Car makers fitting a mid-size petrol engine need an electronic throttle body. It meters the engine's air on command from the engine control unit (ECU), with no cable from the pedal. If power or signal fails, the driver must still be able to creep home. The valve makes small corrections whenever the engine runs, for the life of the car, in heat, damp, vibration and oil mist.

It bolts to the manifold with four M6 bolts on an 82 x 67 mm rectangle. The manifold's gasket seals between 78 and 87 mm diameter. On one side, from 50 mm off the bore's axis outward, there is free room 15 mm deep behind the manifold face. An 85 mm air hose and two 8 mm coolant hoses push on. The coolant keeps the air passage from icing. One six-way sealed plug, with its contacts in a row at 5.9 mm pitch, brings 12 V drive current and a 5 V signal supply.

We need 200,000 a year. It is a mid-priced part: cost counts, but not ahead of safety. The maker is an engine-parts supplier with foundry, machining, press, moulding and electronics shops, and buys in forgings, sintered parts, springs, castings, motors, bearings and standard parts as needed.

| Need | Target |
|---|---|
| Air passage | 75 mm bore |
| Clear area, fully open | at least 75% of the bore |
| Air past the shut valve at 0.8 bar | at most 10 kg/h |
| Unpowered rest opening, reached from either side | 8 to 16% of travel |
| Return force at the valve's edge, before friction | at least 8 N everywhere |
| Drive force at 12 V | at least 3 times the return force |
| Shut to fully open | at most 0.15 s |
| Position signal | two channels, 5 V |
| Coolant way | at least 5 mm clear, tight at 2 bar |
| Temperature | -30 to 120 °C |
| Width x height x depth, without plug and hoses | 165 x 150 x 95 mm |
| Mass | at most 1.2 kg |

The designer's answer:

**What 0.8 bar does to the valve**

The shut valve carries 0.08 N/mm² on a 75 mm circle: 0.08 x 4,418 = 353 N. That decides the type of valve. A slide would take all of it on its guides, and at a friction of 0.1 it drags 35 N, four times the 8 N I must return it with. A plate on a cross shaft is balanced. Its bush sees about half the load, and 177 N x 0.1 x 4 mm is only 0.07 N m. So it is a butterfly, and 8 N at its edge means 0.30 N m at the shaft.

The shaft is 9 mm steel C45. With the screw heads it blocks about 690 mm², which leaves 84% of the bore. The plate slides through a 1.55 mm slit and two M3 screws hold it. The half of the shaft below the slit gives them 3.7 mm of thread.

The plate is 1.5 mm half-hard brass. A strip overhanging the shaft by 33 mm sees 0.08 x 33²/2 = 44 N mm per mm, or 116 MPa. At 1 mm thick it would be 260 MPa. Brass expands nearly as much as aluminium. A steel plate would open the gap by another 0.04 mm a side at 120 °C.

The gap is the delicate part. Across the shaft the plate measures 74.94 mm, so it has 0.03 mm a side, and even its square-edged diagonal clears by 0.022 mm. It can't wedge. Along the shaft I take off more. The ball bearing fixes the shaft 47 mm from the bore's axis, and the aluminium outgrows the steel: 47 mm x 100 K x 10.3e-6 = 0.048 mm. The plate is drawn that far toward the bearing, so it gets 0.07 mm a side there.

The average gap over the 218 mm of edge that the shaft leaves free gives about 12 mm². Choked air passes about 0.85 kg/h per mm². With a discharge factor of 0.7 that is 7 kg/h.

**Getting home without current**

A single spring that pulls the valve shut would stall the engine. A single spring centred on the rest angle has no force left when it gets there. I use two preloaded springs with a lever between them. The return spring holds the lever against an adjustable M4 screw. The default spring holds the sector gear against the lever. Opening carries the lever along and winds the return spring, from 0.38 to 0.59 N m. Closing leaves the lever on its screw and winds the default spring, from 0.45 to 0.57 N m. The plate travels from 2° to 90° to the bore's section and rests at 14°, which is 12° of 88°.

**Drive, and the room below the bore**

At the brief's minimum I need 3 x 0.30 = 0.9 N m. A bought 32 x 50 mm brushed motor, specified to stall at 0.15 N m at 120 °C, weighs about 185 g. Direct drive would take six times that torque and, at the same torque per gram, about 1.1 kg of motor. A worm would gear it down but block the springs.

In line with the shaft, the motor would add 50 mm to a width of about 149 mm. It goes under the bore, parallel to the shaft and 57.2 mm from it, with about 3.7 mm of metal between its pocket and the bore. One gear stage across that distance needs a sector of about 52 mm radius. Swinging through 88°, it sweeps 104 mm of depth, and I have 95.

So there are two stages: 12 to 56 teeth at module 0.8, then 11 to 37 at module 1.25. The ratio is 15.7, which gives 2.35 N m at the shaft at 120 °C. The second mesh then carries 2.35 N m / 23.1 mm = 102 N. In the 11-tooth wheel that is 102 / (6.5 x 1.25 x 0.3), about 42 MPa. At 20 °C the copper resists less and the motor stalls at 0.15 x 1.39 = 0.21 N m or more. The teeth then see about 42 x 1.39 = 58 MPa. At -30 °C it's 0.15 x 1.73 = 0.26 N m and 42 x 1.73 = 73 MPa, but the resin is stronger the colder it gets. Both large gears are drawn in PA6-GF30, but it isn't shown that they bear 42 MPa hot. The resin's fatigue strength at 120 °C, with the notch at the tooth's root, has to be worked out, and the teeth widened if it falls short. The pinion is steel. A higher ratio would cost speed: full travel already takes 3.8 motor turns, or 1,500 rev/min on average over 0.15 s.

The ball bearing sits at the gear end, where the side loads are, and locates the shaft. A PTFE-lined bush at the far end lets the shaft grow.

**Reading the angle without touching it**

Wiper tracks would wear under constant small corrections. Instead, two magnets and two half-ring yokes are moulded into the sector gear's hollow hub. A fixed split stator reaches into the hub and leads the field through two programmable Hall ICs. Each IC has 0.2 mm a side in the stator's gap, filled with potting. The field is nil at 25°, near idle, where an error of gain would hurt most.

**Making the pieces**

The housing is die-cast A380, with three slides for the gear room, the far boss and the elbow's boss. It has drafted cores, gear-case walls around 2.5 mm and 0.5 mm of stock on the main faces. A moulded housing is out. If the resin expands only 20e-6 per K more than brass, 50 K of cooling closes the gap by 0.037 mm, and I have 0.022. The bore is machined to JS6, and the plate's edge to ±0.016 mm on a fixture after blanking. The gasket's land is unbroken from 76 to 89 mm, and the pockets are cored outside it.

At this volume the two large gears, lever, cover and sensor holder are moulded in glass-filled resin. The hub insert, yokes, stator halves, conductors and end cap are stamped. The shaft, spacer and pinion are turned. The straight pipe is cold-formed and the elbow is bent from tube. The springs are coiled from SiCr wire. The cover is PBT-GF30 moulded over six conductors, with a silicone seal in its groove. Motor, bearing, bush, gear pin, magnets, ICs and fasteners are bought.

**Order of assembly**

1. Press the pipes, bush and gear pin into the housing.
2. Fit the shaft, ball bearing and end cap, and stake the last two. Add the spacer and stop screw.
3. Join sector gear, lever and springs as a group, wind it up by the return spring's preload, push it onto the shaft's flats and tighten the nut.
4. Open the shaft, slide the plate through, hold it shut and centred, and tighten its screws. Set the stop screw by air flow and lock it.
5. Fit the motor with its pinion already pressed on. The motor's shaft runs through to the rear, so an anvil takes the press force. Add the intermediate gear.
6. Rivet on the cover with its sensor and seal, then program the ICs at both stops.

**Where it stands**

- Bore: met, 75 mm.
- Clear area: met, 84%.
- Leakage: about 7 kg/h worked, nearer 9 with bore and plate at their loose limits. The 0.1 mm play round the shaft could add up to 2 x 1.4 x 0.85 x 0.7 = 1.7 and break the limit, so that flow has to be worked out, and the 9.2 mm hole narrowed if need be; to be tested.
- Rest opening: met, 13.6%, from both sides.
- Creeping home without power: missed as long as a fall from wide open can break a gear tooth, as told below.
- Return force: met, 10 N at the least.
- Drive force: met by the sums, 0.15 x 15.7 x 0.9 / 0.59 = 3.6 times at 120 °C with a tenth lost in the gears. A motor that stalls at 0.15 N m only when cold would miss it: 2.35 / 0.59 = 4.0 before gear losses, but copper's resistance is 1.39 times as high at 120 °C, and 4.0 / 1.39 = 2.9. The stronger motor loads the teeth harder when cold, so the drive is to be tested hot and the teeth both hot and cold.
- Opening time: to be tested.
- Signals: met, two 5 V channels. They share a supply and a ground.
- Coolant: clear way met, 6.0 mm at the narrowest; tightness at 2 bar to be tested.
- Temperature: the plate stays clear of the bore by the sums above, and at -30 °C, where the aluminium closes on the brass by 0.004 mm a side, by 0.006 mm at the tight limits; the whole unit is to be tested.
- Life in damp, vibration and oil mist: open; wear under the small corrections has to be worked out, and whole units endurance-tested in all three.
- Size: met, 149 x 132 x 85 mm over pipes and connector. The gear case reaches 10 mm behind the manifold face, in the free room.
- Mass: estimated at 0.98 kg with 185 g for the motor, which may weigh more; to be weighed.
- Interfaces: met for bolts (82 x 67 mm), gasket (land 76 to 89 mm), hoses (85 mm neck, 8 mm pipes) and plug (six contacts at 5.9 mm).

I accept some weak spots. With bore and plate at their tight limits, the diagonal clears by only 0.010 mm, so both need gauging. One I can't accept: if the plate falls from wide open with the motor's leads open, the gear teeth could see well over 100 MPa at the shut stop, too much for hot PA6-GF30, and a broken tooth could jam the valve open. Before release that load must be cut to what the hot teeth bear, and samples must prove them. On the way down the return spring gives 0.64 J and the default spring takes back 0.11 J. What has to be worked out is how to take up the other 0.5 J, most of it in the motor's rotor, before it reaches the teeth. The model has nothing yet that does this. The shaft has least metal at its screw holes, so its fatigue has to be worked out there, and I will proof-load it.

A cored pocket lies between the coolant passage and the bore's wall, which slows the heating. Whether the bore still stays free of ice is an open question: the heat flow has to be worked out, and the pocket made smaller if too little gets through. The left bolt holes are round for only 7 mm. The bush's seat is bored in a second set-up. Six separate conductors cost more handling than one lead frame. Brush noise must be settled with the motor's supplier. The staked bearing means that a worn unit is exchanged whole.

design.py (build123d, millimetres) builds the pieces and their assembly, and ends with product, the parts list, where each made piece names the folder of its shop programs. Its other words: bodies: what moves as one, the first standing still; joins: how the copies of a body hold; joints: a tree, each at 0 in the pose drawn; flexible: thin and springy; stops: copies that meet at the end of a range; couples: gears, screws, belts and cables; followers: pushed along until they touch; springs: their two ends; order: each copy with the way it comes from, and how far; show: about six seconds of the product at work; stands: false if it is held, hung or bolted down; mounted: what a wall, door or bench holds; set: formed after fitting; part_of: the larger machine; in_place: wound, tied or threaded where it sits; yearly: how many are made in a year; spec: the ratings, loads, sizes and flows of such a product; turn: leaves its place by turning; tolerances: datums, sizes and fits that matter, by piece. Part 1 of 2:

FILE: design.py
"""Electronic throttle body. The shaft runs along x and the bore along y; the gear train's pieces are built along their own z."""
from math import acos, cos, degrees, pi, radians, sin, sqrt, tan

from build123d import *


# Housing, from where shaft and bore cross
AXIS_Z = 84  # the shaft over the floor
DRAFT, CORE_DRAFT, STOCK = 1, 1.5, 0.5
BORE, MOUTH_R, OUTLET_R = 75, 41, 38
RIM_R, BEAD_R, HOSE_R, NECK_R, TUBE_R = 42.3, 43.3, 42.5, 43.7, 44.4
RIM_Y, BEAD_Y, HOSE_Y, DECK_Y, FLANGE_Y, FACE_Y = -42, -35, -21, -12, 20, 26  # depths
HOSE_STOPS, HOSE_STOP_R = ((-6, -10), (90, FLANGE_Y + 1), (174, -4)), 45.8
BOLT_X, BOLT_Z, BOLT_D, EAR_R = 41, 33.5, 6.8, 7.5
BOLTS = [(x, z) for x in (-BOLT_X, BOLT_X) for z in (-BOLT_Z, BOLT_Z)]  # M6, to the manifold
FLANGE_R, FLANGE_TOP, SKIRT_Z = 47, 47.5, -46
LAND_R, EAR_FLOOR = 44.5, DECK_Y + 7  # the manifold gasket's land is unbroken out to LAND_R; outside it the ears are cored
FAR_X, FAR_R, SPRING_BOSS_R = -58, 11.7, 18
CASE_X, FLOOR_X, LIP_X, COVER_X = 52, 55, 61.6, 65
CASE = [(0, 32), (15, 31.5), (29, 15.5), (29, -68.5), (17.5, -78.8), (0, -79.3)]  # half of the gear case: y, z
SHELL = [CASE[0], (CASE[2][0], 31.3), *CASE[3:]]
LIP = [(0, 36), (17, 35.5), (33.5, 24.5), (33.5, -72), (28, -83), (0, -AXIS_Z)]
WALL = 2.5
RIVETS = [(side * y, z) for side in (-1, 1) for y, z in ((28.5, 22.5), (32, -18.5), (26, -77.5))]
RIVET_HOLE, RIVET_GRIP = 3.3, 8.3
STAKE_DEPTH, DENT = 1, 0.4  # how deep a staked lip lies in its seat, and how deep the punch goes
BARREL_X, BARREL_R = -3.6, 20
PIPE_D, PIPE_WALL = 8, 0.8
PIPE_SEAT, PIPE_DEPTH, PASSAGE = 7.94, 10, 6.5
PIPE_X, PIPE_Y, PIPE_Z, BLOCK_R, SIDE_X, SIDE_Y = -15.7, DECK_Y - 0.3, -57.6, 7, -33.5, 11
STRAIGHT_L, PIPE_BEAD_D, PIPE_BEAD_AT, PIPE_BEAD_L = 34, 9, 1.5, 3.5  # both pipes take 8 mm hose
ELBOW_RUN, ELBOW_RISE, ELBOW_TILT = 32, 41, 23
ELBOW_R = 12

# Shaft and plate
SHUT, REST, OPEN = 2, 14, 90  # the plate's angles to the bore's section
PLATE_T, PLATE_D, PLATE_SCREW_X, PLATE_HOLE = 1.5, 74.94, 19.5, 3.4
PLATE_RELIEF = 0.04  # off each side along the shaft, which draws the plate toward its ball bearing as the housing warms
SHAFT_D, SLIT, SAW_D, SAW_X, SAW_OFF, SEAT_D, SEAT_H = 9, 1.55, 20, 31, 7.5, 6, 3.4
SHAFT_END, SHAFT_HOLE, BUSH_X, BUSH_D, BUSH_L, JOURNAL_D = -52, 9.2, -41, 10, 10, 7.98
BEARING_X, BEARING_BORE, BEARING_D, BEARING_W = 47, 7, 17, 5  # bearing 697-2RS, which abuts on a 9 mm shoulder
BEARING_SEAT, BEARING_JOURNAL, LEAD_IN = BEARING_D - 0.01, BEARING_BORE + 0.005, 0.3
ARBOR_X, SPACER_D, SPACER_L, SLIP_D = BEARING_X + BEARING_W + STAKE_DEPTH, 9.5, 3, BEARING_BORE + 0.1
KEY_X, KEY_FLATS, THREAD_X, RELIEF_D, RELIEF_L, SHAFT_TIP = 54.8, 5.2, 57.5, 3.8, 1.2, 64  # M5
CAP_SEAT, CAP_DEPTH, CAP_D, CAP_H, CAP_T, CAP_R = 18, 5.5, 18.09, 4.5, 0.8, 2

# Gears: module, teeth, profile shift
PINION, WHEEL, SMALL, SECTOR = (0.8, 12, 0.3), (0.8, 56, -0.3), (1.25, 11, 0.3), (1.25, 37, -0.3)
BACKLASH = 0.12  # modules, off each gear's teeth
PIN_Z = -SMALL[0] * (SMALL[1] + SECTOR[1]) / 2
MOTOR_Z = PIN_Z - PINION[0] * (PINION[1] + WHEEL[1]) / 2
FIRST_RATIO, SECOND_RATIO = WHEEL[1] / PINION[1], SECTOR[1] / SMALL[1]
PIN_D, PIN_SEAT, PIN_X, PIN_L, BOSS_X, PIN_FLOOR = 5, 4.97, 50.5, 30, 62.5, 5  # PIN_FLOOR: the y of the cast pocket behind the pin
SMALL_X, WHEEL_X, WHEEL_W, GEAR_END, GEAR_BORE = 62.8, 71, 5, 77.3, 5.15
GEAR_LAND = 66, 74  # the intermediate gear's bore is straight under both meshes
GEAR_GATE_R, GATE_RIB = 6.5, 2.2  # a rib on its hub carries the gate, outside the cover's thrust face
PINION_X, PINION_W, PINION_BORE = 69.5, 7.5, 3.145
SECTOR_X, SECTOR_W, WEB, HUB_R, HUB_BORE_R, HUB_X = 70, 6.5, 2.5, 11, 6.7, 54  # SECTOR_X is its outer face
LUG_R, LUG, CATCH_R = (18.7, 23), (295, 315), 16.7  # the lug runs between the housing's two stops, and its catch carries the lever
INSERT_X, INSERT_D, INSERT_T = BEARING_X + BEARING_W + SPACER_L, 19, 3
YOKE_R, YOKE_T, YOKE_W, YOKE_ARC, YOKE_LEG = 7.7, 1.5, 5, 130, 1.6
NESTS, NEST_ARC, NEST_DEPTH, YOKE_NOTCH = 8, 11, 2, 1  # forks of the mould hold yokes and magnets
FIELD_NULL = 25  # the plate's angle at which the Hall ICs see no field: near idle, where an error of gain counts most

# Springs: coil radius, wire, pitch, first angle, winding (+ is right-handed), straight first leg (0: a hook), preload
RETURN, RETURN_X = (13, 1.8, 2.1, 90, 2895, 13, 137), 40.7  # 0.38 N m at rest, 0.59 open
DEFAULT, DEFAULT_X = (14.25, 1.8, 2.1, 154, -786, 0, 48), 61.7  # 0.45 N m at rest, 0.57 shut
HOOK_R, HOOK_TAIL, POST_R, POCKET_X, POCKET_R = 3.6, 3.6, 2.2, 39.7, 15.2
LEVER_X, LEVER_T, LEVER_R, ARM_R, FOOT_GAP, FOOT_T = 58.6, 2.1, 14.7, 20.7, 2, 1.2
STOP_X, STOP_Z, STOP_L, STOP_FACE, STOP_TOP, STOP_SPOT, STOP_SPOT_Y = 59, 18.5, 16, 8.5, 63.3, 4.6, 15  # sets the rest position

# Motor
CAN_D, CAN_L, MOTOR_FLANGE, MOTOR_SCREW_Y, MOTOR_SHAFT, WAVE_H = 32, 50, 1.5, 21.5, 3.175, 1.4
MOTOR_TAP, MOTOR_DRILL, SPIGOT_D, SPIGOT_L = 9.5, 11, 35, 2
BLADE_Y, BLADE_T, BLADE_X = 10, 0.8, 72
MOTOR_BACK = CAN_L + 4  # the shaft ends flush with the rear bearing's boss, where an anvil backs it as the pinion is pressed on

# Cover, its heights from the joint face
RIM_H, STEP_H, ROOF_H, TOP_H = 5.3, 12, 17.1, 20.5
STEP_R, STEP_TOP, STEP_BOTTOM = 28.3, 30, -77.7
LOBES = [(0, 19.5), (PIN_Z, 26.7), (MOTOR_Z, 20.3)]
GROOVE, GROOVE_W, GROOVE_H, SEAL_W, SEAL_H = -0.8, 2.2, 2.4, 1.3, 3  # GROOVE: its middle from the case's outline
PIPS, PIP_D, PIP_H = 20, GROOVE_W + 0.2, 2  # hold the seal in its groove
PLUG_Y, PLUG_L, PLUG_Z, PLUG_H, PLUG_SIZE, PLUG_WALL = -29.5, 19.5, -46.6, 15.2, (12.3, 43.2), 1.2
PLUG_ROOT = 2.5  # the shell and its rails run on behind the connector's floor
PIN_PITCH, PIN_TIP, STRIP_T, TRACK_W, STRIP_R = 5.9, -41, 0.6, 1.5, 1.2
PINS = [PLUG_Z + (2.5 - k) * PIN_PITCH for k in range(6)]  # output 1, 5 V, output 2, ground, motor, motor
SHEATH_W, SHEATH_T, SUPPORT_D, SUPPORT_Y = 4.2, 0.9, 1.2, -20  # plastic over the tracks, and the mould's pins that carry them
FORK_W, FORK_SLOT, FORK_THROAT, FORK_DEPTH, FORK_END = 3.8, 1.4, 0.6, 10.2, 0.5

# Sensor
BOARD_H, BOARD_T, BOARD_HOLE, BOARD_SCREWS = 13, 1, 2.4, [(-8.5, 3), (8.5, 3)]
PADS, PAD_Z, PAD_HOLE = (-6, -2, 2, 6), -9, 1.9
BOARD = (-12, 12, PAD_Z - 4.5, 8.5, 2)
DAM_Z, POTTING_H = PAD_Z - 5.6, 12
HALLS, HALL_SIZE, HALL_PITCH, HALL_HOLE = (-2.35, 2.35), (4.1, 1.5, 4.05), 1.27, 0.75
HOLDER_X, HOLDER_R, HOLDER_FLANGE, STATOR_R, STATOR_T, STATOR_GAP = 66, 6, 1.5, 5, 3, 1.9
BEND_OUT = STRIP_R + (STRIP_T + TRACK_W) / 2  # from a track's last point to the middle of its leg
TRACKS = [[(PIN_TIP + TRACK_W / 2, z), (y, z), (y, PAD_Z - BEND_OUT)] for y, z in zip(PADS, PINS)] + [
    [(PIN_TIP + TRACK_W / 2, PINS[4]), (0, PINS[4]), (0, PINS[5]), (BLADE_Y - BEND_OUT, PINS[5])],
    [(PIN_TIP + TRACK_W / 2, PINS[5]), (-BLADE_Y - BEND_OUT, PINS[5])]]

UP = (Align.CENTER, Align.CENTER, Align.MIN)


def along(x, y=0, z=0):
    """The plane across the shaft at x; its own x and y are the product's y and z."""
    return Plane((x, y, z), x_dir=(0, 1, 0), z_dir=(1, 0, 0))


def across(y, x=0, z=0):
    """The plane across the bore at y, facing the inlet."""
    return Plane((x, y, z), x_dir=(1, 0, 0), z_dir=(0, -1, 0))


def polar(r, angle):
    return r * cos(radians(angle)), r * sin(radians(angle))


def drafted(sketch, plane, length, draft=DRAFT):
    """A sketch raised from a plane, narrowing as it goes."""
    solid = Solid.extrude(sketch.face(), (0, 0, length))
    sides = solid.faces().sort_by(Axis.Z)[1:-1]
    return plane * solid.draft(sides, Plane.XY, draft if length > 0 else -draft)


def turned(profile, plane=Plane.XY):
    """A profile of (radius, height) turned about a plane's normal."""
    with BuildPart() as body:
        with BuildSketch(Plane.XZ):
            Polygon(*profile)
        revolve()
    return plane * body.part


def ring(bore, outside, width):
    return turned([(bore / 2, 0), (outside / 2, 0), (outside / 2, width), (bore / 2, width)])


def disc(r, x=0, y=0):
    with BuildSketch() as sketch:
        with Locations((x, y)):
            Circle(r)
    return sketch.sketch


def rounded(points, radius):
    with BuildSketch() as sketch:
        Polygon(*points)
        if radius:
            fillet(sketch.vertices(), radius)
    return sketch.sketch


def oblong(x0, x1, y0, y1, radius=0):
    return rounded([(x0, y0), (x1, y0), (x1, y1), (x0, y1)], radius)


def segment(r0, r1, start, end):
    """A piece of a ring, between two radii and two angles."""
    with BuildSketch() as sketch:
        with BuildLine():
            inner, outer = (CenterArc((0, 0), r, start, end - start) for r in (r0, r1))
            Line(inner @ 0, outer @ 0)
            Line(inner @ 1, outer @ 1)
        make_face()
    return sketch.sketch


def case_outline(grow=0, half=CASE, radius=8):
    with BuildSketch() as sketch:
        Polygon(*half[::-1], *[(-y, z) for y, z in half[1:-1]])
        fillet([v for v in sketch.vertices() if abs(v.X) > 1], radius)
        if grow:
            offset(amount=grow, kind=Kind.INTERSECTION)
    return sketch.sketch


def lip_outline():
    with BuildSketch() as sketch:
        add(case_outline(half=LIP, radius=5))
        with Locations(RIVETS[1], RIVETS[4]):
            Circle(4.2)
        fillet([v for v in sketch.vertices() if abs(v.Y - RIVETS[1][1]) < 5 and abs(abs(v.X) - LIP[2][0]) < 0.01], 2)
    return sketch.sketch


def ridged(sketch, x0, x1, radius=0):
    """A sketch raised along the shaft, its face at x0 falling away to both sides of the die's parting line."""
    with BuildPart() as body:
        with BuildSketch(along(x0 - 1)):
            add(sketch)
        extrude(amount=x1 - x0 + 1)
        split(bisect_by=Plane((x0, 0, 0), z_dir=(1, -tan(radians(DRAFT)), 0)))
        if radius:
            fillet(body.faces().sort_by(Axis.X)[0].edges(), radius)
        split(bisect_by=Plane.ZX)
        mirror(about=Plane.ZX)
    return body.part


def ears(r):
    """The four bolt ears, each with its neck to the bore's wall."""
    with BuildSketch() as sketch:
        for x, z in BOLTS:
            with Locations((x, z)):
                Circle(r)
            outer, inner = Vector(polar(r, -45)), Vector(polar(r, 160))
            neck = [inner, inner + Vector(polar(18, 250))] if x > 0 or z > 0 else [Vector(0, r), Vector(-31, r + 0.8)]
            corners = [outer + Vector(polar(20, 225)), outer, Vector(0, 0), *neck]
            Polygon(*[(x + p.X * x / BOLT_X, z + p.Y * z / BOLT_Z) for p in corners])
    return sketch.sketch


def on_circle(sketch, r):
    return [v for v in sketch.vertices() if abs(Vector(v).length - r) < 0.01]


def deck_outline():
    """The bore's wall with the ears, and the web to the gear case."""
    with BuildSketch() as sketch:
        Circle(TUBE_R)
        add(ears(EAR_R))
        add(oblong(BOLT_X - 4, FLOOR_X, 0.5 - BOLT_Z - EAR_R, CASE[0][1] + 0.5))
        fillet([v for v in on_circle(sketch, TUBE_R) if v.Y > -25], 2.5)
    return sketch.sketch


def flange_outline():
    with BuildSketch() as sketch:
        Circle(FLANGE_R)
        add(oblong(-30, 30, -50, SKIRT_Z + 0.5), mode=Mode.SUBTRACT)
        top = BOLT_Z + EAR_R + 0.7
        Polygon((BOLT_X + 2, top), (22, FLANGE_TOP + STOCK), (-22, FLANGE_TOP + STOCK), (-BOLT_X - 2, top), (-30, 22), (30, 22))
        add(ears(EAR_R + 1))
        fillet([v for v in on_circle(sketch, FLANGE_R) if abs(v.Y) < 25], 3)
    return sketch.sketch


def gear_case():
    """The outside of the gear case: a shell, notched for the upper rivets' tails, and the lip that takes the cover."""
    with BuildPart() as case:
        add(ridged(case_outline(half=SHELL, radius=11), CASE_X, LIP_X + 2, 1.8))
        for side, low in ((-1, 17.3), (1, STOP_Z - STOP_SPOT / 2 - 1)):  # the rear notch takes in the mouth of the stop screw's well
            add(drafted(oblong(FLOOR_X - 0.3, COVER_X + 3, low, 36, 2), across(side * 30), side * 4.2, 3), mode=Mode.SUBTRACT)
        add(ridged(lip_outline(), LIP_X, COVER_X + STOCK))
        add(ridged(rounded([(0, LIP[0][1] - 0.2), (-5, LIP[0][1] - 0.4), (-7, 30), (7, 30), (5, LIP[0][1] - 0.4)], 0), LIP_X - 2, LIP_X + 1))
        add(turned([(0, 30), (2.3, 30), (2.1, CASE[0][1] + 0.9), (0, CASE[0][1] + 0.9)], Plane((FLOOR_X + 2, 0, 0))))
    return case.part


def rear_pockets():
    """Cored from the manifold's side, clear of the sealing land, the spring's boss and the motor."""
    end = BARREL_X + 1.2
    outlines = [([oblong(30, CASE_X - 0.5, -28.3, 28.3)], DECK_Y + 4), ([oblong(-8, 35.3, -50, -22)], 2),
                ([oblong(-20.3, end, -51.5, -30), oblong(-10, end, -61.5, -50)], DECK_Y + 4),
                ([oblong(BOLT_X + 6.3, CASE_X - 0.5, -50, -22), oblong(30, CASE_X - 0.5, -50, -BOLT_Z - 6.5)], PIN_FLOOR),
                ([Pos(-BOLT_X, BOLT_Z) * Rot(0, 0, -40) * oblong(-3.2, 10, -3.4, 3.4)], EAR_FLOOR),
                ([rounded([(-BOLT_X - 5, -BOLT_Z), (-BOLT_X, -39), (-19, -39), (-33.5, -22.5)], 0)], EAR_FLOOR)]
    with BuildPart() as pockets:
        for shapes, floor in outlines:
            with BuildSketch(mode=Mode.PRIVATE) as outline:
                add(shapes)
                Circle(LAND_R, mode=Mode.SUBTRACT)
                fillet(outline.vertices(), 1.2)
            add(drafted(outline.sketch, across(FACE_Y + 1), FACE_Y + 1 - floor, CORE_DRAFT))
        add(turned([(0, 30), (SPRING_BOSS_R - 0.3, 30), (SPRING_BOSS_R - 0.3, 60), (0, 60)], along(0)), mode=Mode.SUBTRACT)
        add(drafted(oblong(30, 60, -SPRING_BOSS_R - 0.6, SPRING_BOSS_R + 0.6), across(DECK_Y), DECK_Y - 1, 2), mode=Mode.SUBTRACT)
        add(drafted(oblong(30, 60, 6, SPRING_BOSS_R + 0.1), across(0), 1 - SPRING_BOSS_R, 2), mode=Mode.SUBTRACT)  # round the spring's leg
        add(drafted(oblong(BOLT_X + 4, 60, PIN_Z, PIN_Z + PIN_D, 1.2), across(DECK_Y), DECK_Y - PIN_FLOOR, 2), mode=Mode.SUBTRACT)  # walls in the gear pin's hole and the ear's core
        add(turned([(0, end - 0.4), (BARREL_R, end + 0.2), (BARREL_R + 1.5, FLOOR_X), (0, FLOOR_X)], along(0, 0, MOTOR_Z)), mode=Mode.SUBTRACT)
    return pockets.part


def gear_room():
    """What the slide at the gear end forms."""
    start, shut, wide = CAN_L + WAVE_H, LUG[0] + SHUT - REST, LUG[1] + OPEN - REST
    with BuildPart() as room:
        add(drafted(case_outline(-WALL), along(COVER_X + 1), FLOOR_X - COVER_X - 1, CORE_DRAFT))
        inner, outer, low, high = polar(LUG_R[0] + 0.6, wide), polar(LUG_R[1] + 1.5, wide), STOP_Z - 3.5, STOP_Z + 3.8
        block = rounded([(STOP_FACE, high), (STOP_FACE, low), (inner[0] - 3.2, low), inner, outer, (30, outer[1]), (30, high)], 1)
        add(drafted(block, along(FLOOR_X), STOP_TOP - FLOOR_X), mode=Mode.SUBTRACT)  # takes the stop screw, and is the open stop
        rib = rounded([polar(CATCH_R + 1, shut), polar(LUG_R[1] + 2, shut), (0, PIN_Z), (0, -CATCH_R - 0.5)], 1)
        add(drafted(rib, along(FLOOR_X), BOSS_X - 0.3 - FLOOR_X), mode=Mode.SUBTRACT)  # the shut stop
        add(drafted(disc(4.8, 0, PIN_Z), along(FLOOR_X), BOSS_X - FLOOR_X, 2), mode=Mode.SUBTRACT)
        add(turned([(0, 0), (0, -start - 3.6), (9.8, -start - 3.6), (10, -start), (13.1, -start), (13.2, 1 - start), (15.6, 1 - start),
                    (16.3, 1.3 - start), (SPIGOT_D / 2 - 0.25, 0)], along(FLOOR_X, 0, MOTOR_Z)))
        seat = BEARING_D / 2
        add(turned([(0, 41), (seat - 1.6, 41), (seat - 1.25, BEARING_X + 0.3), (seat - 0.5, BEARING_X + 0.3), (seat - 0.3, ARBOR_X),
                    (HUB_R - 0.4, ARBOR_X), (HUB_R, POCKET_X), (POCKET_R - 0.5, POCKET_X), (POCKET_R, FLOOR_X), (0, FLOOR_X)], along(0)))
        add(drafted(disc(PIN_D / 2 - 0.3, 0, PIN_Z), along(BOSS_X), PIN_X - BOSS_X, 2))
        add(drafted(oblong(DECK_Y + 2.7, -5.2, PIN_Z - 8, PIN_Z + 2, 1.5), along(FLOOR_X), -8, 3))  # cores the bolt's ear
        leg = RETURN[0] + RETURN[1] / 2 + (FLOOR_X - RETURN_X) * tan(radians(CORE_DRAFT))
        add(drafted(oblong(0, RETURN[5] + 1.3, leg - 2.9, leg, 0.8), along(FLOOR_X), POCKET_X - FLOOR_X, CORE_DRAFT))  # for the spring's leg
    return room.part


def motor_barrel():
    with BuildPart() as boss:  # of a motor screw
        add(drafted(oblong(41, CASE_X + 6, MOTOR_Z - 4.7, MOTOR_Z + 4.7, 3.6), across(-15), MOTOR_SCREW_Y - 10.6, 2))
        fillet(boss.faces().sort_by(Axis.Y)[0].edges(), 2.8)
        split(bisect_by=along(CASE_X + 2), keep=Keep.BOTTOM)
        mirror(about=Plane.XZ)
    with BuildPart() as barrel:
        add(turned([(0, BARREL_X - 0.5), (15, BARREL_X), (17, BARREL_X + 0.6), (18.3, BARREL_X + 2), (BARREL_R - 0.5, 2), (BARREL_R, 2.1),
                    (BARREL_R + 1.2, CASE_X - 1), (BARREL_R + 1.7, CASE_X + 0.5), (BARREL_R + 1.7, CASE_X + 2), (0, CASE_X + 2)], along(0, 0, MOTOR_Z)))
        add(boss.part)
        add(drafted(oblong(BOLT_X - EAR_R, CASE_X + 8, -BOLT_Z - EAR_R, -20, 7), across(DECK_Y - 9), -9, 3), mode=Mode.SUBTRACT)  # room for a bolt's head
    return barrel.part

def housing_casting():  # the smallest blends are left sharp
    side = PIPE_X - BLOCK_R
    with BuildPart() as casting:
        add(drafted(deck_outline(), across(FLANGE_Y), FLANGE_Y - DECK_Y))
        split(bisect_by=Plane((FLOOR_X - 1, 0, 0), z_dir=(-1, -tan(radians(DRAFT)), 0)))
        add(drafted(flange_outline(), across(FLANGE_Y), FLANGE_Y - FACE_Y - STOCK, 2))
        add(turned([(0, -DECK_Y), (NECK_R, -DECK_Y), (BEAD_R, -RIM_Y - 4), (RIM_R, -RIM_Y), (0, -RIM_Y)], across(0)))
        for angle, end in HOSE_STOPS:
            grow = (end - HOSE_Y) * tan(radians(DRAFT))
            add(drafted(segment(MOUTH_R, HOSE_STOP_R + grow, angle - 6.3 - grow, angle + 6.3 + grow), across(end), end - HOSE_Y - 1))
        add(turned([(0, FAR_X), (FAR_R - 0.6, FAR_X), (FAR_R, FAR_X + 0.6), (FAR_R + 0.6, -35), (0, -35)], along(0)))
        add(turned([(0, 30), (SPRING_BOSS_R, 30), (SPRING_BOSS_R, CASE_X + 1), (0, CASE_X + 1)], along(0)))
        add(gear_case())
        with BuildSketch(Plane.XY.offset(-BOLT_Z - 5.5)):  # blend between the web and the gear case
            add(oblong(CASE_X - 1.9, CASE_X + 1, DECK_Y - 1.9, DECK_Y + 1))
            add(disc(2.4, CASE_X - 2.1, DECK_Y - 2.3), mode=Mode.SUBTRACT)
        extrude(amount=2 * BOLT_Z + 1)
        # the seam across the spring's boss and the gear case
        for x, y, end in ((TUBE_R - 2, -SPRING_BOSS_R, CASE_X + 1), (CASE_X + 2.4, -CASE[2][0], LIP_X + 1), (LIP_X + 0.8, -LIP[2][0], COVER_X)):
            add(drafted(oblong(x, end, -0.4, 0.4), across(y + 0.2), 0.5, 20))
        add(motor_barrel())
        # skirt behind the barrel, coolant block, and the elbow's boss on its web
        for length in (4, -FACE_Y - STOCK):
            add(drafted(oblong(side, BOLT_X + 7.8, SKIRT_Z, -24, 2), across(0), length))
        block = rounded([(side, -30), (side, PIPE_Z - BLOCK_R), (4, PIPE_Z - BLOCK_R), (4, -30)], 0)
        block = block.face().fillet_2d(BLOCK_R, [block.vertices().sort_by_distance((side, PIPE_Z - BLOCK_R)).first])
        for length in (-DECK_Y, -SIDE_Y - 8):
            add(drafted(block, across(0), length))
        pad = [(side + 0.6, PIPE_Z - 6.4), (0, PIPE_Z - 6.4), (0, PIPE_Z + 10), (PIPE_X + 6.5, PIPE_Z + 10), (PIPE_X + 6, PIPE_Z + 7), (side + 0.6, PIPE_Z + 7)]
        pad = rounded(pad, 0)
        add(drafted(pad.face().fillet_2d(6.4, pad.vertices().group_by(Axis.X)[0]), across(DECK_Y), DECK_Y - PIPE_Y, 10))
        add(drafted(oblong(SIDE_Y - 7.2, SIDE_Y - 6, PIPE_Z - 0.9, PIPE_Z + 0.9), along(side + 1), -3.4, 2))  # a datum pad on the boss
        add(turned([(0, SIDE_X), (6.6, SIDE_X), (6.9, PIPE_X), (0, PIPE_X)], along(0, SIDE_Y, PIPE_Z)))
        add(drafted(oblong(SIDE_Y - 2, SIDE_Y + 2, PIPE_Z, -38), along(side + 1), SIDE_X + 0.5 - side - 1, CORE_DRAFT))
        # cores
        add(turned([(0, -RIM_Y), (MOUTH_R, -RIM_Y), (BORE / 2 - 0.3, 8), (BORE / 2 - 0.5, 0), (BORE / 2 - 0.25, -10), (OUTLET_R, -FACE_Y - STOCK),
                    (0, -FACE_Y - STOCK)], across(0)), mode=Mode.SUBTRACT)
        add(rear_pockets(), mode=Mode.SUBTRACT)
        add(gear_room(), mode=Mode.SUBTRACT)
        add(turned([(0, FAR_X), (CAP_SEAT / 2 - 0.25, FAR_X), (CAP_SEAT / 2 - 0.5, FAR_X + CAP_DEPTH - 0.3), (BUSH_D / 2 - 0.3, FAR_X + CAP_DEPTH - 0.3),
                    (BUSH_D / 2 - 0.8, -39), (0, -39)], along(0)), mode=Mode.SUBTRACT)
        for x, z in BOLTS:
            for y, length in ((DECK_Y, -18 if x > 0 else -5), (FACE_Y + STOCK, 18)):
                add(drafted(disc(BOLT_D / 2 - 0.15, x, z), across(y), length, 2.2), mode=Mode.SUBTRACT)
        for plane, length in ((across(PIPE_Y, PIPE_X, PIPE_Z), 1 - PIPE_DEPTH), (along(SIDE_X, SIDE_Y, PIPE_Z), PIPE_DEPTH - 1)):
            add(drafted(disc(PIPE_D / 2 - 0.3), plane, length, 3), mode=Mode.SUBTRACT)
        add(drafted(disc(STOP_SPOT / 2, STOP_X, STOP_Z), across(STOP_SPOT_Y), STOP_SPOT_Y - FACE_Y, -2), mode=Mode.SUBTRACT)
        add(drafted(disc(PASSAGE / 2), across(DECK_Y, PIPE_X, PIPE_Z), DECK_Y - SIDE_Y, 2), mode=Mode.SUBTRACT)
    return casting.part


def hole(plane, d, depth, point=False):
    """A hole that runs along a plane's normal, with or without the drill's point."""
    tip = depth + (0.3 * d if point else 0) * (1 if depth > 0 else -1)
    return turned([(0, 0), (d / 2, 0), (d / 2, depth), (0, tip)], plane)


def machined_housing():
    with BuildPart() as housing:
        add(housing_casting())
        cuts = [
            Pos(-50, FACE_Y, -50) * Solid.make_box(100.5, 1, 100),  # manifold face
            Pos(-30, FLANGE_Y - 1, FLANGE_TOP) * Solid.make_box(60, 8, 2),  # the gate's edge
            Pos(COVER_X, -40, -90) * Solid.make_box(1, 80, 130),  # cover face
            hole(across(FACE_Y), BORE, FACE_Y - RIM_Y),
            turned([(HOSE_R, -HOSE_Y), (NECK_R + 1, -HOSE_Y), (NECK_R + 1, -BEAD_Y), (HOSE_R, -BEAD_Y)], across(0)),
            *[hole(across(FACE_Y, x, z), BOLT_D, FACE_Y - DECK_Y) for x, z in BOLTS],
            *[hole(along(COVER_X, y, z), RIVET_HOLE, LIP_X - COVER_X) for y, z in RIVETS],
            hole(along(FAR_X), SHAFT_HOLE, BEARING_X - FAR_X),
            hole(along(FAR_X), BUSH_D, BUSH_X - FAR_X),
            hole(along(FAR_X), CAP_SEAT, CAP_DEPTH),
            hole(along(BEARING_X), BEARING_SEAT, ARBOR_X - BEARING_X),
            hole(along(FLOOR_X, 0, MOTOR_Z), SPIGOT_D + 0.1, -SPIGOT_L - 0.5),
            hole(along(BOSS_X, 0, PIN_Z), PIN_SEAT, PIN_X - 1 - BOSS_X),
            *[hole(along(FLOOR_X, y, MOTOR_Z), d, -depth) for y in (-MOTOR_SCREW_Y, MOTOR_SCREW_Y) for d, depth in ((4, MOTOR_TAP), (3.3, MOTOR_DRILL))],
            hole(across(STOP_SPOT_Y, STOP_X, STOP_Z), 4, STOP_SPOT_Y - STOP_FACE + 1),
            hole(across(PIPE_Y, PIPE_X, PIPE_Z), PIPE_SEAT, -PIPE_DEPTH - 0.5),
            hole(across(DECK_Y, PIPE_X, PIPE_Z), PASSAGE, DECK_Y - SIDE_Y - 3.5, True),
            hole(along(SIDE_X, SIDE_Y, PIPE_Z), PIPE_SEAT, PIPE_DEPTH + 0.5),
            hole(along(SIDE_X, SIDE_Y, PIPE_Z), PASSAGE - 0.5, PIPE_X - SIDE_X - 1, True)]
        add(cuts, mode=Mode.SUBTRACT)
    return housing.part


def make_housing():
    """A ring punch stakes the seats' rims over the bearing and the end cap."""
    seats = [(along(ARBOR_X), -1, BEARING_SEAT, BEARING_D - 1), (along(FAR_X), 1, CAP_SEAT, CAP_SEAT - 1)]
    with BuildPart() as housing:
        add(machined_housing())
        for face, way, seat, lip in seats:
            punch = sqrt(seat ** 2 + (seat ** 2 - lip ** 2) * (STAKE_DEPTH - DENT) / DENT)
            add(face.offset(way * DENT) * ring(lip, punch, way * (STAKE_DEPTH - DENT)))
            add(hole(face, punch, way * DENT), mode=Mode.SUBTRACT)
    return housing.part


def make_plate():  # slightly oval and square-edged: even its diagonal clears the bore, so it can't wedge if it overshoots its stop
    with BuildPart() as plate:
        with BuildSketch():
            add(disc(PLATE_D / 2, -PLATE_RELIEF))
            add(disc(PLATE_D / 2, PLATE_RELIEF), mode=Mode.INTERSECT)
        extrude(amount=PLATE_T / 2, both=True)
        with Locations((-PLATE_SCREW_X, 0), (PLATE_SCREW_X, 0)):
            Hole(PLATE_HOLE / 2)
    return plate.part


def make_shaft():
    r, far, near = SHAFT_D / 2, JOURNAL_D / 2, BEARING_JOURNAL / 2
    with BuildPart() as shaft:
        add(turned([(0, SHAFT_END), (far - 0.5, SHAFT_END), (far, SHAFT_END + 0.5), (far, BUSH_X + 0.5), (r, BUSH_X + 0.5), (r, BEARING_X), (near, BEARING_X),
                    (near, THREAD_X - LEAD_IN), (near - LEAD_IN, THREAD_X), (RELIEF_D / 2, THREAD_X), (RELIEF_D / 2, THREAD_X + RELIEF_L),
                    (2.5, THREAD_X + RELIEF_L), (2.5, SHAFT_TIP - 0.6), (1.9, SHAFT_TIP), (0, SHAFT_TIP)], along(0)))
        with BuildSketch(along(KEY_X)):
            with GridLocations(1, KEY_FLATS + 2, 1, 2):
                Rectangle(SHAFT_D, 2)
        extrude(amount=THREAD_X - KEY_X, mode=Mode.SUBTRACT)
        with BuildSketch():  # the slit, sawn from both sides
            with GridLocations(1, 2 * SAW_OFF, 1, 2):
                SlotCenterToCenter(2 * SAW_X, SAW_D)
        extrude(amount=SLIT / 2, both=True, mode=Mode.SUBTRACT)
        for x in (-PLATE_SCREW_X, PLATE_SCREW_X):
            add([hole(Plane((x, 0, SEAT_H)), SEAT_D, 2), hole(Plane((x, 0, 0)), PLATE_HOLE, r), hole(Plane((x, 0, 0)), 3, -r)], mode=Mode.SUBTRACT)
    return shaft.part


def bead(r):
    """The bulge that holds an 8 mm hose, on a face of radius r, below a pipe's end at z = 0."""
    top, low, foot = -PIPE_BEAD_AT, -PIPE_BEAD_AT - PIPE_BEAD_L, r - PIPE_WALL / 2
    with BuildPart() as bulge:
        with BuildSketch(Plane.XZ):
            with BuildLine():
                Polyline((r, low), (foot, low), (foot, top), (r, top))
                ThreePointArc((r, top), (r + (PIPE_BEAD_D - PIPE_D) / 2, (top + low) / 2), (r, low))
            make_face()
        revolve()
    return bulge.part


def make_straight_pipe():  # its bead is solid
    with BuildPart() as pipe:
        add(ring(PIPE_D - 2 * PIPE_WALL, PIPE_D, STRAIGHT_L))
        add(Pos(0, 0, STRAIGHT_L) * bead(PIPE_D / 2))
    return pipe.part


def elbow_tube(rise):
    with BuildPart() as tube:
        with BuildLine():
            FilletPolyline((0, 0, 0), (-ELBOW_RUN, 0, 0), (-ELBOW_RUN, -rise, 0), radius=ELBOW_R)
        with BuildSketch(Plane.YZ):
            Circle(PIPE_D / 2)
            Circle(PIPE_D / 2 - PIPE_WALL, mode=Mode.SUBTRACT)
        sweep()
    return tube.part


def make_elbow_pipe():  # its hollow bead is rolled last, on the loose pipe
    end = across(-ELBOW_RISE, -ELBOW_RUN)
    with BuildPart() as pipe:
        add(elbow_tube(ELBOW_RISE))
        add(end * bead(PIPE_D / 2))
        add(end * bead(PIPE_D / 2 - PIPE_WALL), mode=Mode.SUBTRACT)
    return pipe.part


def make_end_cap():
    with BuildPart() as cap:
        Cylinder(CAP_D / 2, CAP_H, align=UP)
        fillet(cap.edges().sort_by(Axis.Z)[0], CAP_R + CAP_T)
        offset(amount=-CAP_T, openings=cap.faces().sort_by(Axis.Z)[-1])
    return cap.part


def make_spacer():
    with BuildPart() as spacer:
        Cylinder(SPACER_D / 2, SPACER_L, align=UP)
        Hole(SLIP_D / 2)
    return spacer.part


def tip_r(gear):
    return gear[0] * (gear[1] / 2 + 1 + gear[2])


def root_r(gear):
    return tip_r(gear) - 2.25 * gear[0]


def gear_outline(gear, first, count=None):
    """Involute teeth, 20 degrees, from the angle first on."""
    module, teeth, shift = gear
    angle, root, tip = radians(20), root_r(gear), tip_r(gear)
    base = module * teeth / 2 * cos(angle)
    involute = lambda a: tan(a) - a
    half = lambda r: degrees((pi / 2 + 2 * shift * tan(angle) - BACKLASH) / teeth + involute(angle) - involute(acos(min(base / r, 1))))
    low, count = max(base, root + 0.4 * module), count or teeth
    with BuildSketch() as tooth:
        with BuildLine():
            ThreePointArc(*[polar(r, half(r)) for r in (low, (low + tip) / 2, tip)])
            Polyline((root - 0.5, 0), polar(root - 0.2, half(root) + degrees(0.25 * module / root)), polar(low, half(low)))
            Line(polar(tip, half(tip)), (tip * cos(radians(half(tip))), 0))
            mirror(about=Plane.XZ)
        make_face()
    with BuildSketch() as outline:
        if count == teeth:
            Circle(root)
        with PolarLocations(0, count, first, count * 360 / teeth):
            add(tooth.sketch)
    return outline.sketch


def make_pinion():
    with BuildPart() as pinion:
        with BuildSketch():
            add(gear_outline(PINION, 0))
            Circle(PINION_BORE / 2, mode=Mode.SUBTRACT)
        extrude(amount=PINION_W)
    return pinion.part


def make_intermediate_gear():
    rim, top = root_r(WHEEL) - 2, GEAR_END - WHEEL_X
    with BuildPart() as gear:
        with BuildSketch():
            add(gear_outline(WHEEL, 270))
        extrude(amount=WHEEL_W)
        add(turned([(4.6, WEB), (rim - 0.2, WEB), (rim, WHEEL_W), (4.5, WHEEL_W)]), mode=Mode.SUBTRACT)
        add(drafted(disc(4.4), Plane.XY.offset(WHEEL_W), top - WHEEL_W))
        add(drafted(oblong(0, GEAR_GATE_R + GATE_RIB / 2, -GATE_RIB / 2, GATE_RIB / 2, 1), Plane.XY.offset(WEB), top - WEB))
        with BuildSketch():
            add(gear_outline(SMALL, 90 + 180 / SMALL[1]))
        extrude(amount=SMALL_X + 0.5 - WHEEL_X)
        add(drafted(disc(4.4), Plane.XY.offset(SMALL_X + 0.5 - WHEEL_X), -0.5))
        Hole(GEAR_BORE / 2)
        for land, end in zip(GEAR_LAND, (SMALL_X, GEAR_END)):
            add(drafted(disc(GEAR_BORE / 2), Plane.XY.offset(land - WHEEL_X), end - land, -0.55), mode=Mode.SUBTRACT)
    return gear.part


def make_hub_insert():
    with BuildPart() as insert:
        with BuildSketch():
            Circle(INSERT_D / 2)
            with PolarLocations(INSERT_D / 2, 6):  # notches key it to the plastic
                Circle(INSERT_T / 2, mode=Mode.SUBTRACT)
        extrude(amount=INSERT_T)
        with BuildSketch():
            Circle(SLIP_D / 2)
            Rectangle(INSERT_D, KEY_FLATS + 0.1, mode=Mode.INTERSECT)
        extrude(amount=INSERT_T, mode=Mode.SUBTRACT)
    return insert.part


def nest():
    """A fork of the sector gear's mould, which stands astride a yoke or a magnet."""
    return segment(HUB_BORE_R - 0.5, HUB_R - 0.6, -NEST_ARC / 2, NEST_ARC / 2)


def make_yoke():
    with BuildPart() as yoke:
        with BuildSketch():
            add(segment(YOKE_R, YOKE_R + YOKE_T, 0, YOKE_ARC / 2))
            add(oblong(YOKE_R, YOKE_R + YOKE_T, 0, YOKE_LEG), rotation=YOKE_ARC / 2)
            mirror(about=Plane.XZ)
        extrude(amount=-YOKE_W)
        extrude(nest(), -YOKE_NOTCH, dir=(0, 0, 1), mode=Mode.SUBTRACT)  # keys it to the mould
    return yoke.part


def make_magnet():  # between the yokes' ends; both are magnetised in the moulded gear, by one field across the hub
    inner, outer = (Vector(r, YOKE_LEG).rotate(Axis.Z, YOKE_ARC / 2) for r in (YOKE_R, YOKE_R + YOKE_T))
    with BuildPart() as magnet:
        with BuildSketch():
            Polygon(inner, outer, (-outer.X, outer.Y), (-inner.X, inner.Y))
        extrude(amount=-YOKE_W)
    return magnet.part


INSERT_PLACE = Location((0, 0, INSERT_X - SECTOR_X), (0, 0, 90 + REST))
YOKE_PLACES = [Rot(0, 0, turn + REST - FIELD_NULL) for turn in (180, 0)]


def sector_inserts():
    return [INSERT_PLACE * make_hub_insert(), *[place * piece for piece in (make_yoke(), make_magnet()) for place in YOKE_PLACES]]


def hook_at(spring, last):
    """The plane of a spring's first or last hook, from its centre: x runs on from the coil's end, y points outward."""
    r, _, pitch, start, winding, *_ = spring
    angle, way = start + winding * last, (1 if winding > 0 else -1) * (1 if last else -1)
    return Plane((*polar(r + HOOK_R, angle), last * pitch * abs(winding) / 360), x_dir=(*polar(way, angle + 90), 0), z_dir=(0, 0, -way))


def post(spring, last):
    """The post that such a hook pulls on."""
    centre = hook_at(spring, last).from_local_coords((HOOK_R - spring[1] / 2 - POST_R, 0))
    return disc(POST_R, centre.X, centre.Y)


def spring_foot():
    """The lip on the lever's post that keeps the return spring's hook from slipping off."""
    return Rot(0, 0, RETURN[3] + RETURN[4]) * Pos(RETURN[0] + HOOK_R, 0) * oblong(-1.6, 1.6, 0, HOOK_R + 1.4, 0.8)


def make_sector_gear():
    under, foot, root = Plane.XY.offset(-WEB), HUB_X - SECTOR_X, root_r(SECTOR)
    back, front = LUG[0] - 0.7, LUG[1] + 0.7  # with what the draft of lug and stops takes off
    with BuildPart() as gear:
        with BuildSketch() as web:
            Circle(LEVER_R)
            add(segment(HUB_R, root, 76, LUG[1] + 4))
            fillet([v for v in on_circle(web, LEVER_R) if abs(v.Y) > 1], 2.5)
        extrude(amount=-WEB)
        with BuildSketch():
            add(segment(root - 2.5, root, 177.5, LUG[0] + 2))
            add(segment(root - 1, LUG_R[1] - 0.3, LUG[0] - 5, LUG[0] + 2))  # braces the lug against the last tooth
            add(gear_outline(SECTOR, 270 - 9 * 360 / SECTOR[1], 12))
        extrude(amount=-SECTOR_W)
        with BuildSketch(mode=Mode.PRIVATE) as lug:
            add([segment(*LUG_R, back, front), segment(CATCH_R, LUG_R[0], front - 9, front)])
        add(drafted(lug.sketch, Plane.XY, LEVER_X - SECTOR_X))
        add(drafted(post(DEFAULT, True), under, -5.2, 0.6))
        add(turned([(HUB_R + 0.02, -WEB), (HUB_R - 0.12, foot), (0, foot), (0, -WEB)]))
        add(turned([(0, 0), (HUB_BORE_R + 0.13, 0), (HUB_BORE_R, INSERT_X - SECTOR_X), (HUB_BORE_R + 0.1, foot), (0, foot)]), mode=Mode.SUBTRACT)
        with BuildSketch():
            with PolarLocations(0, NESTS, REST - FIELD_NULL):
                add(nest())
        extrude(amount=-NEST_DEPTH, mode=Mode.SUBTRACT)
        add(sector_inserts(), mode=Mode.SUBTRACT)
    return gear.part


def make_spring_lever():  # greased on the sector gear's hub
    sleeve = SECTOR_X - WEB - 0.3 - LEVER_X
    with BuildPart() as lever:
        with BuildSketch():
            Circle(LEVER_R)
            # the stop screw and the return spring bear near one angle, so that their forces nearly cancel on the hub
            add([segment(HUB_R, ARM_R, 90, RETURN[3] + RETURN[4] % 360), post(RETURN, True)])
            add(segment(HUB_R, ARM_R, DEFAULT[3] - 12, DEFAULT[3] + 14))
            add(segment(HUB_R, LUG_R[0], LUG[1] + 0.2, LUG[1] + 17))  # meets the sector gear's catch
        extrude(amount=LEVER_T)
        add(drafted(disc(HUB_R + 1.7), Plane.XY, sleeve, 0.6))
        add(drafted(disc(HUB_R + 0.22), Plane.XY.offset(sleeve), -sleeve, 0.6), mode=Mode.SUBTRACT)
        add(drafted(post(DEFAULT, False), Plane.XY.offset(LEVER_T), sleeve - LEVER_T - 0.3, 0.6))
        extrude(post(RETURN, True), FOOT_GAP + FOOT_T, dir=(0, 0, -1))
        extrude(Pos(0, 0, -FOOT_GAP) * spring_foot(), FOOT_T, dir=(0, 0, -1))
    return lever.part


def spring_path(spring):
    r, _, pitch, start, winding, leg, _ = spring
    coil = Helix(pitch, pitch * abs(winding) / 360, r, lefthand=winding < 0, mode=Mode.PRIVATE).rotate(Axis.Z, start)
    hook = (0, -HOOK_R), (HOOK_R, 0), (0, HOOK_R), (-HOOK_TAIL, HOOK_R)
    first, last = ([hook_at(spring, end).from_local_coords(point) for point in hook] for end in (False, True))
    lead = [Edge.make_line(first[3], first[2]), Edge.make_three_point_arc(*first[2::-1])]
    if leg:
        lead = [Edge.make_line(first[0] + Vector(polar(leg, start - 90)), first[0])]
    return Wire([*lead, coil.edge(), Edge.make_three_point_arc(*last[:3]), Edge.make_line(*last[2:])])


def torsion_spring(spring):
    path = spring_path(spring)
    with BuildPart() as coil:
        with BuildSketch(Plane(path @ 0, z_dir=path % 0)):
            Circle(spring[1] / 2)
        sweep(path=path)
    return coil.part

def make_return_spring():
    return torsion_spring(RETURN)


def make_default_spring():
    return torsion_spring(DEFAULT)


def track_outline(k, width=TRACK_W):
    with BuildSketch() as sketch:
        for a, b in zip(TRACKS[k], TRACKS[k][1:]):
            with Locations((Vector(a) + Vector(b)) / 2):
                Rectangle(abs(b[0] - a[0]) + width, abs(b[1] - a[1]) + width)
        chamfer(sketch.vertices().group_by(Axis.X)[0], 0.4)
    return sketch.sketch


def leg_outline(k):
    """A conductor's leg, along x from its bend: a solder tail, or a fork that grips a motor terminal."""
    w, root = TRACK_W / 2, ROOF_H - STRIP_R
    if k < len(PADS):
        return oblong(0, root - BOARD_H + 0.6, -w, w)
    end = root - FORK_END
    half = [(0, w), (2.5, w), (3.5, FORK_W / 2), (end, FORK_W / 2 - 0.2), (end, 1), (end - 1.5, FORK_THROAT / 2), (end - 3, FORK_SLOT / 2),
            (end - FORK_DEPTH, FORK_SLOT / 2)]
    return rounded([(x, -y) for x, y in half] + half[::-1], 0)


def make_conductor(k):
    end = Vector(TRACKS[k][-1])
    way = (end - Vector(TRACKS[k][-2])).normalized()
    side = Vector(0, 0, 1).cross(way)
    centre = end + way * (TRACK_W / 2) - Vector(0, 0, STRIP_R)
    with BuildPart() as conductor:
        extrude(track_outline(k), STRIP_T)
        with BuildSketch(Plane(centre, x_dir=side, z_dir=way)):
            add(oblong(-TRACK_W / 2, TRACK_W / 2, STRIP_R, STRIP_R + STRIP_T))
        revolve(axis=Axis(centre, side), revolution_arc=90)
        with BuildSketch(Plane(centre + way * STRIP_R, x_dir=(0, 0, -1), z_dir=way)):
            add(leg_outline(k))
        extrude(amount=STRIP_T)
    return conductor.part


def cover_inserts():
    return [Pos(0, 0, ROOF_H) * make_conductor(k) for k in range(len(PINS))]


def step_outline(grow=0):
    r, low = STEP_R + grow, STEP_BOTTOM - grow
    with BuildSketch() as sketch:
        add(disc(r, 0, STEP_TOP - STEP_R))
        Polygon((r, STEP_TOP - STEP_R), (-r, STEP_TOP - STEP_R), (-r, low + 9.5), (17 - r, low), (r - 17, low), (r, low + 9.5))
        fillet([v for v in sketch.vertices() if v.Y < MOTOR_Z], 6 + grow)
    return sketch.sketch


def lobe_outline(grow=0):
    with BuildSketch() as sketch:
        for y, r in LOBES:
            add(disc(r + grow, 0, y))
        fillet([v for v in sketch.vertices() if min(abs(v.Y - y) for y, _ in LOBES) > 1], 6 - grow)
    return sketch.sketch


def gusset(at, angle, length, height, sag=0):
    """A rib that leans on a wall at the point at, and runs out the way of the angle; its back is hollow by sag."""
    foot = Plane(at, x_dir=(*polar(1, angle), 0), z_dir=(*polar(1, angle - 90), 0))
    with BuildPart() as rib:
        add(Pos(-2, 0, -0.7) * Solid.make_wedge(length + 2, height, 1.4, 0, 0.15, 2.1, 1.25))
        if sag:
            with BuildSketch():
                with BuildLine():
                    ends = (length, 0.3), (0.4, height)
                    SagittaArc(*ends, sag)
                    Polyline(ends[0], (length, height), ends[1])
                make_face()
            extrude(amount=1, both=True, mode=Mode.SUBTRACT)
    return foot * rib.part


def cover_room():
    roof = Plane.XY.offset(ROOF_H)
    with BuildPart() as room:
        add(drafted(step_outline(-WALL), Plane.XY, STEP_H - WALL))
        add(drafted(lobe_outline(-WALL), Plane.XY.offset(RIM_H), ROOF_H - RIM_H))
        add(drafted(oblong(WALL - STEP_R, -10, PINS[5] - 6.8, PINS[0] + 7, 1.5), Plane.XY, ROOF_H))
        with BuildSketch(roof):  # buries the conductors
            add([track_outline(k, SHEATH_W) for k in range(len(PINS))])
            with Locations(*[(SUPPORT_Y, z) for z in PINS], *[track[1] for track in TRACKS[:-1]]):
                Circle(SUPPORT_D / 2, mode=Mode.SUBTRACT)
        extrude(amount=-SHEATH_T, mode=Mode.SUBTRACT)
        ribs = [drafted(disc(4.6, 0, PIN_Z), roof, GEAR_END + 0.3 - COVER_X - ROOF_H),  # socket of the gear pin
                *[drafted(disc(2.6, *at), roof, BOARD_H + BOARD_T - ROOF_H) for at in BOARD_SCREWS],
                drafted(oblong(-10, 10, DAM_Z, PAD_Z - 3.3), roof, BOARD_H + BOARD_T - ROOF_H),  # carries the board's edge
                drafted(oblong(-STEP_R, STEP_R, DAM_Z - 0.8, DAM_Z + 0.8), roof, POTTING_H - 0.1 - ROOF_H),  # dams the potting
                *[drafted(oblong(y - 2.6, y + 1.4, PINS[5] - 3, PINS[5] + 3, 0.8), roof, -2) for y in (-BLADE_Y, BLADE_Y)]]
        add(ribs, mode=Mode.SUBTRACT)
    return room.part


def make_cover():
    shell_at = Plane((PLUG_Y, PLUG_Z, PLUG_H), x_dir=(0, 0, 1), z_dir=(-1, 0, 0))
    with BuildPart() as dome:
        add(drafted(lobe_outline(), Plane.XY.offset(RIM_H), TOP_H - RIM_H))
        fillet(dome.faces().sort_by(Axis.Z)[-1].edges(), 1.5)
    with BuildPart() as cover:
        add(drafted(lip_outline(), Plane.XY, RIM_H))
        add(drafted(step_outline(), Plane.XY.offset(RIM_H), STEP_H - RIM_H))
        add(dome.part)
        add(drafted(oblong(PLUG_Y - 0.1, -10, PLUG_Z - 24, PLUG_Z + 24.4, 1), Plane.XY.offset(RIM_H), TOP_H - RIM_H - 0.7, 0.6))
        # gussets on the dome, the step and the rim
        for angle in (90, 115, 142, 166, 192, 65, 38, 14, -12):
            add(gusset((*polar(LOBES[0][1], angle), STEP_H), angle, 6.5, TOP_H - STEP_H - 1.5, 1.4))
        for side in (-1, 1):
            for y, z, length in ((12, 27.2, 7.5), (21, 20.5, 8), (26.3, 11.8, 7)):
                add(gusset((side * y, z, RIM_H), 90, length, STEP_H - RIM_H - 0.6))
            for z, height in ((0, 2.5), (-12.5, 3.5)):
                add(gusset((side * STEP_R, z, RIM_H), 90 - side * 90, 3, height))
            add(gusset((side * 10, STEP_BOTTOM, RIM_H), -90, 5.5, STEP_H - RIM_H - 0.6))
        # connector shell, with the guide rails and the catch of a six-way sealed plug
        w, h = PLUG_SIZE[0] / 2, PLUG_SIZE[1] / 2
        add(drafted(oblong(-w, w, -h, h, 4.6), shell_at.offset(-PLUG_ROOT), PLUG_L + PLUG_ROOT, 0.7))
        for y in (-5, 5):
            add(drafted(oblong(w - 1, w + 2.4, y - 0.8, y + 0.8), shell_at.offset(-PLUG_ROOT), PLUG_L + PLUG_ROOT - 1.5, 0.7))
        for y in (-h, h):  # keys at its ends
            add(drafted(oblong(-1.2, 1, y - 1.2, y + 1.2), shell_at.offset(-0.5), 7, 1))
        with BuildSketch(Plane.XZ.offset(-PLUG_Z)):
            Polygon(*[(PLUG_Y - y, PLUG_H + w + z) for y, z in ((9, -0.6), (9, 1.6), (11, 1.6), (16, -0.6))])
        extrude(amount=2.1, both=True)
        w, h = w - PLUG_WALL - 0.25, h - PLUG_WALL - 0.25
        add(drafted(oblong(-w, w, -h, h, 3.2), shell_at.offset(PLUG_L), -PLUG_L, 0.7), mode=Mode.SUBTRACT)
        for z in PINS:
            add(drafted(oblong(-3.9, -1.1, z - PLUG_Z - 2.4, z - PLUG_Z + 2.4, 0.9), shell_at.offset(0.1), -1.6, 2), mode=Mode.SUBTRACT)
        for z in PINS[1:]:  # barriers between the pins
            y = z + PIN_PITCH / 2 - PLUG_Z
            add(drafted(oblong(-0.4, 3.2, y - 0.5, y + 0.5), shell_at.offset(-0.1), 1.6))
        add(cover_room(), mode=Mode.SUBTRACT)
        with BuildSketch():
            add(case_outline(GROOVE + GROOVE_W / 2))
            add(case_outline(GROOVE - GROOVE_W / 2), mode=Mode.SUBTRACT)
        extrude(amount=GROOVE_H, mode=Mode.SUBTRACT)
        add([hole(Plane((*at, 0)), RIVET_HOLE + 0.3, RIM_H) for at in RIVETS], mode=Mode.SUBTRACT)
        add([hole(Plane((*at, BOARD_H)), 1.85, 6.2) for at in BOARD_SCREWS], mode=Mode.SUBTRACT)
        add(hole(Plane((0, PIN_Z, 0)), PIN_D + 0.15, ROOF_H - 0.9), mode=Mode.SUBTRACT)
        add(cover_inserts(), mode=Mode.SUBTRACT)
    return cover.part


def make_cover_seal():  # drawn before it is squeezed
    with BuildPart() as seal:
        with BuildSketch():
            add(case_outline(GROOVE + SEAL_W / 2))
            add(case_outline(GROOVE - SEAL_W / 2), mode=Mode.SUBTRACT)
        extrude(amount=-SEAL_H)
        middle = case_outline(GROOVE).wire()
        with BuildSketch():
            with Locations(*[middle @ ((k + 0.5) / PIPS) for k in range(PIPS)]):
                Circle(PIP_D / 2)
        extrude(amount=-PIP_H)
    return seal.part


def make_stator_half():
    with BuildPart() as half:
        with BuildSketch():
            Circle(STATOR_R)
            add(oblong(-STATOR_R, STATOR_R, STATOR_GAP / 2, STATOR_R + 1), mode=Mode.INTERSECT)
            fillet(vertices(), 0.8)
        extrude(amount=STATOR_T)
    return half.part


STATOR_PLACES = [Rot(0, 0, turn) for turn in (0, 180)]


HOLDER_L = COVER_X + BOARD_H - HOLDER_X


def holder_flange():
    return disc(HOLDER_R + 0.2) + oblong(-11, 11, -1, HOLDER_R + 0.5, 2.5)


def holder_room():
    with BuildPart() as room:
        with BuildSketch():
            Rectangle(2 * HALLS[1] + HALL_SIZE[0] + 0.4, STATOR_GAP)
        extrude(amount=HOLDER_L)
        add(drafted(disc(HOLDER_R - 1.1), Plane.XY.offset(HOLDER_L), STATOR_T + 1.2 - HOLDER_L, 0.6))
    return room.part


def make_sensor_holder():
    top = Plane.XY.offset(HOLDER_L)
    with BuildPart() as holder:
        with BuildSketch(top):
            add(holder_flange())
            with Locations(*BOARD_SCREWS):
                Circle(BOARD_HOLE / 2, mode=Mode.SUBTRACT)
        extrude(amount=-HOLDER_FLANGE)
        add(drafted(disc(HOLDER_R + 0.1), top, -HOLDER_L, 0.6))
        add([holder_room(), *[place * make_stator_half() for place in STATOR_PLACES]], mode=Mode.SUBTRACT)
    return holder.part


def make_sensor_board():
    with BuildPart() as board:
        with BuildSketch():
            add(oblong(*BOARD))
            for d, places in ((BOARD_HOLE, BOARD_SCREWS), (PAD_HOLE, [(y, PAD_Z) for y in PADS]),
                              (HALL_HOLE, [(y + k * HALL_PITCH, 0) for y in HALLS for k in (-1, 0, 1)])):
                with Locations(*places):
                    Circle(d / 2, mode=Mode.SUBTRACT)
        extrude(amount=BOARD_T)
    return board.part
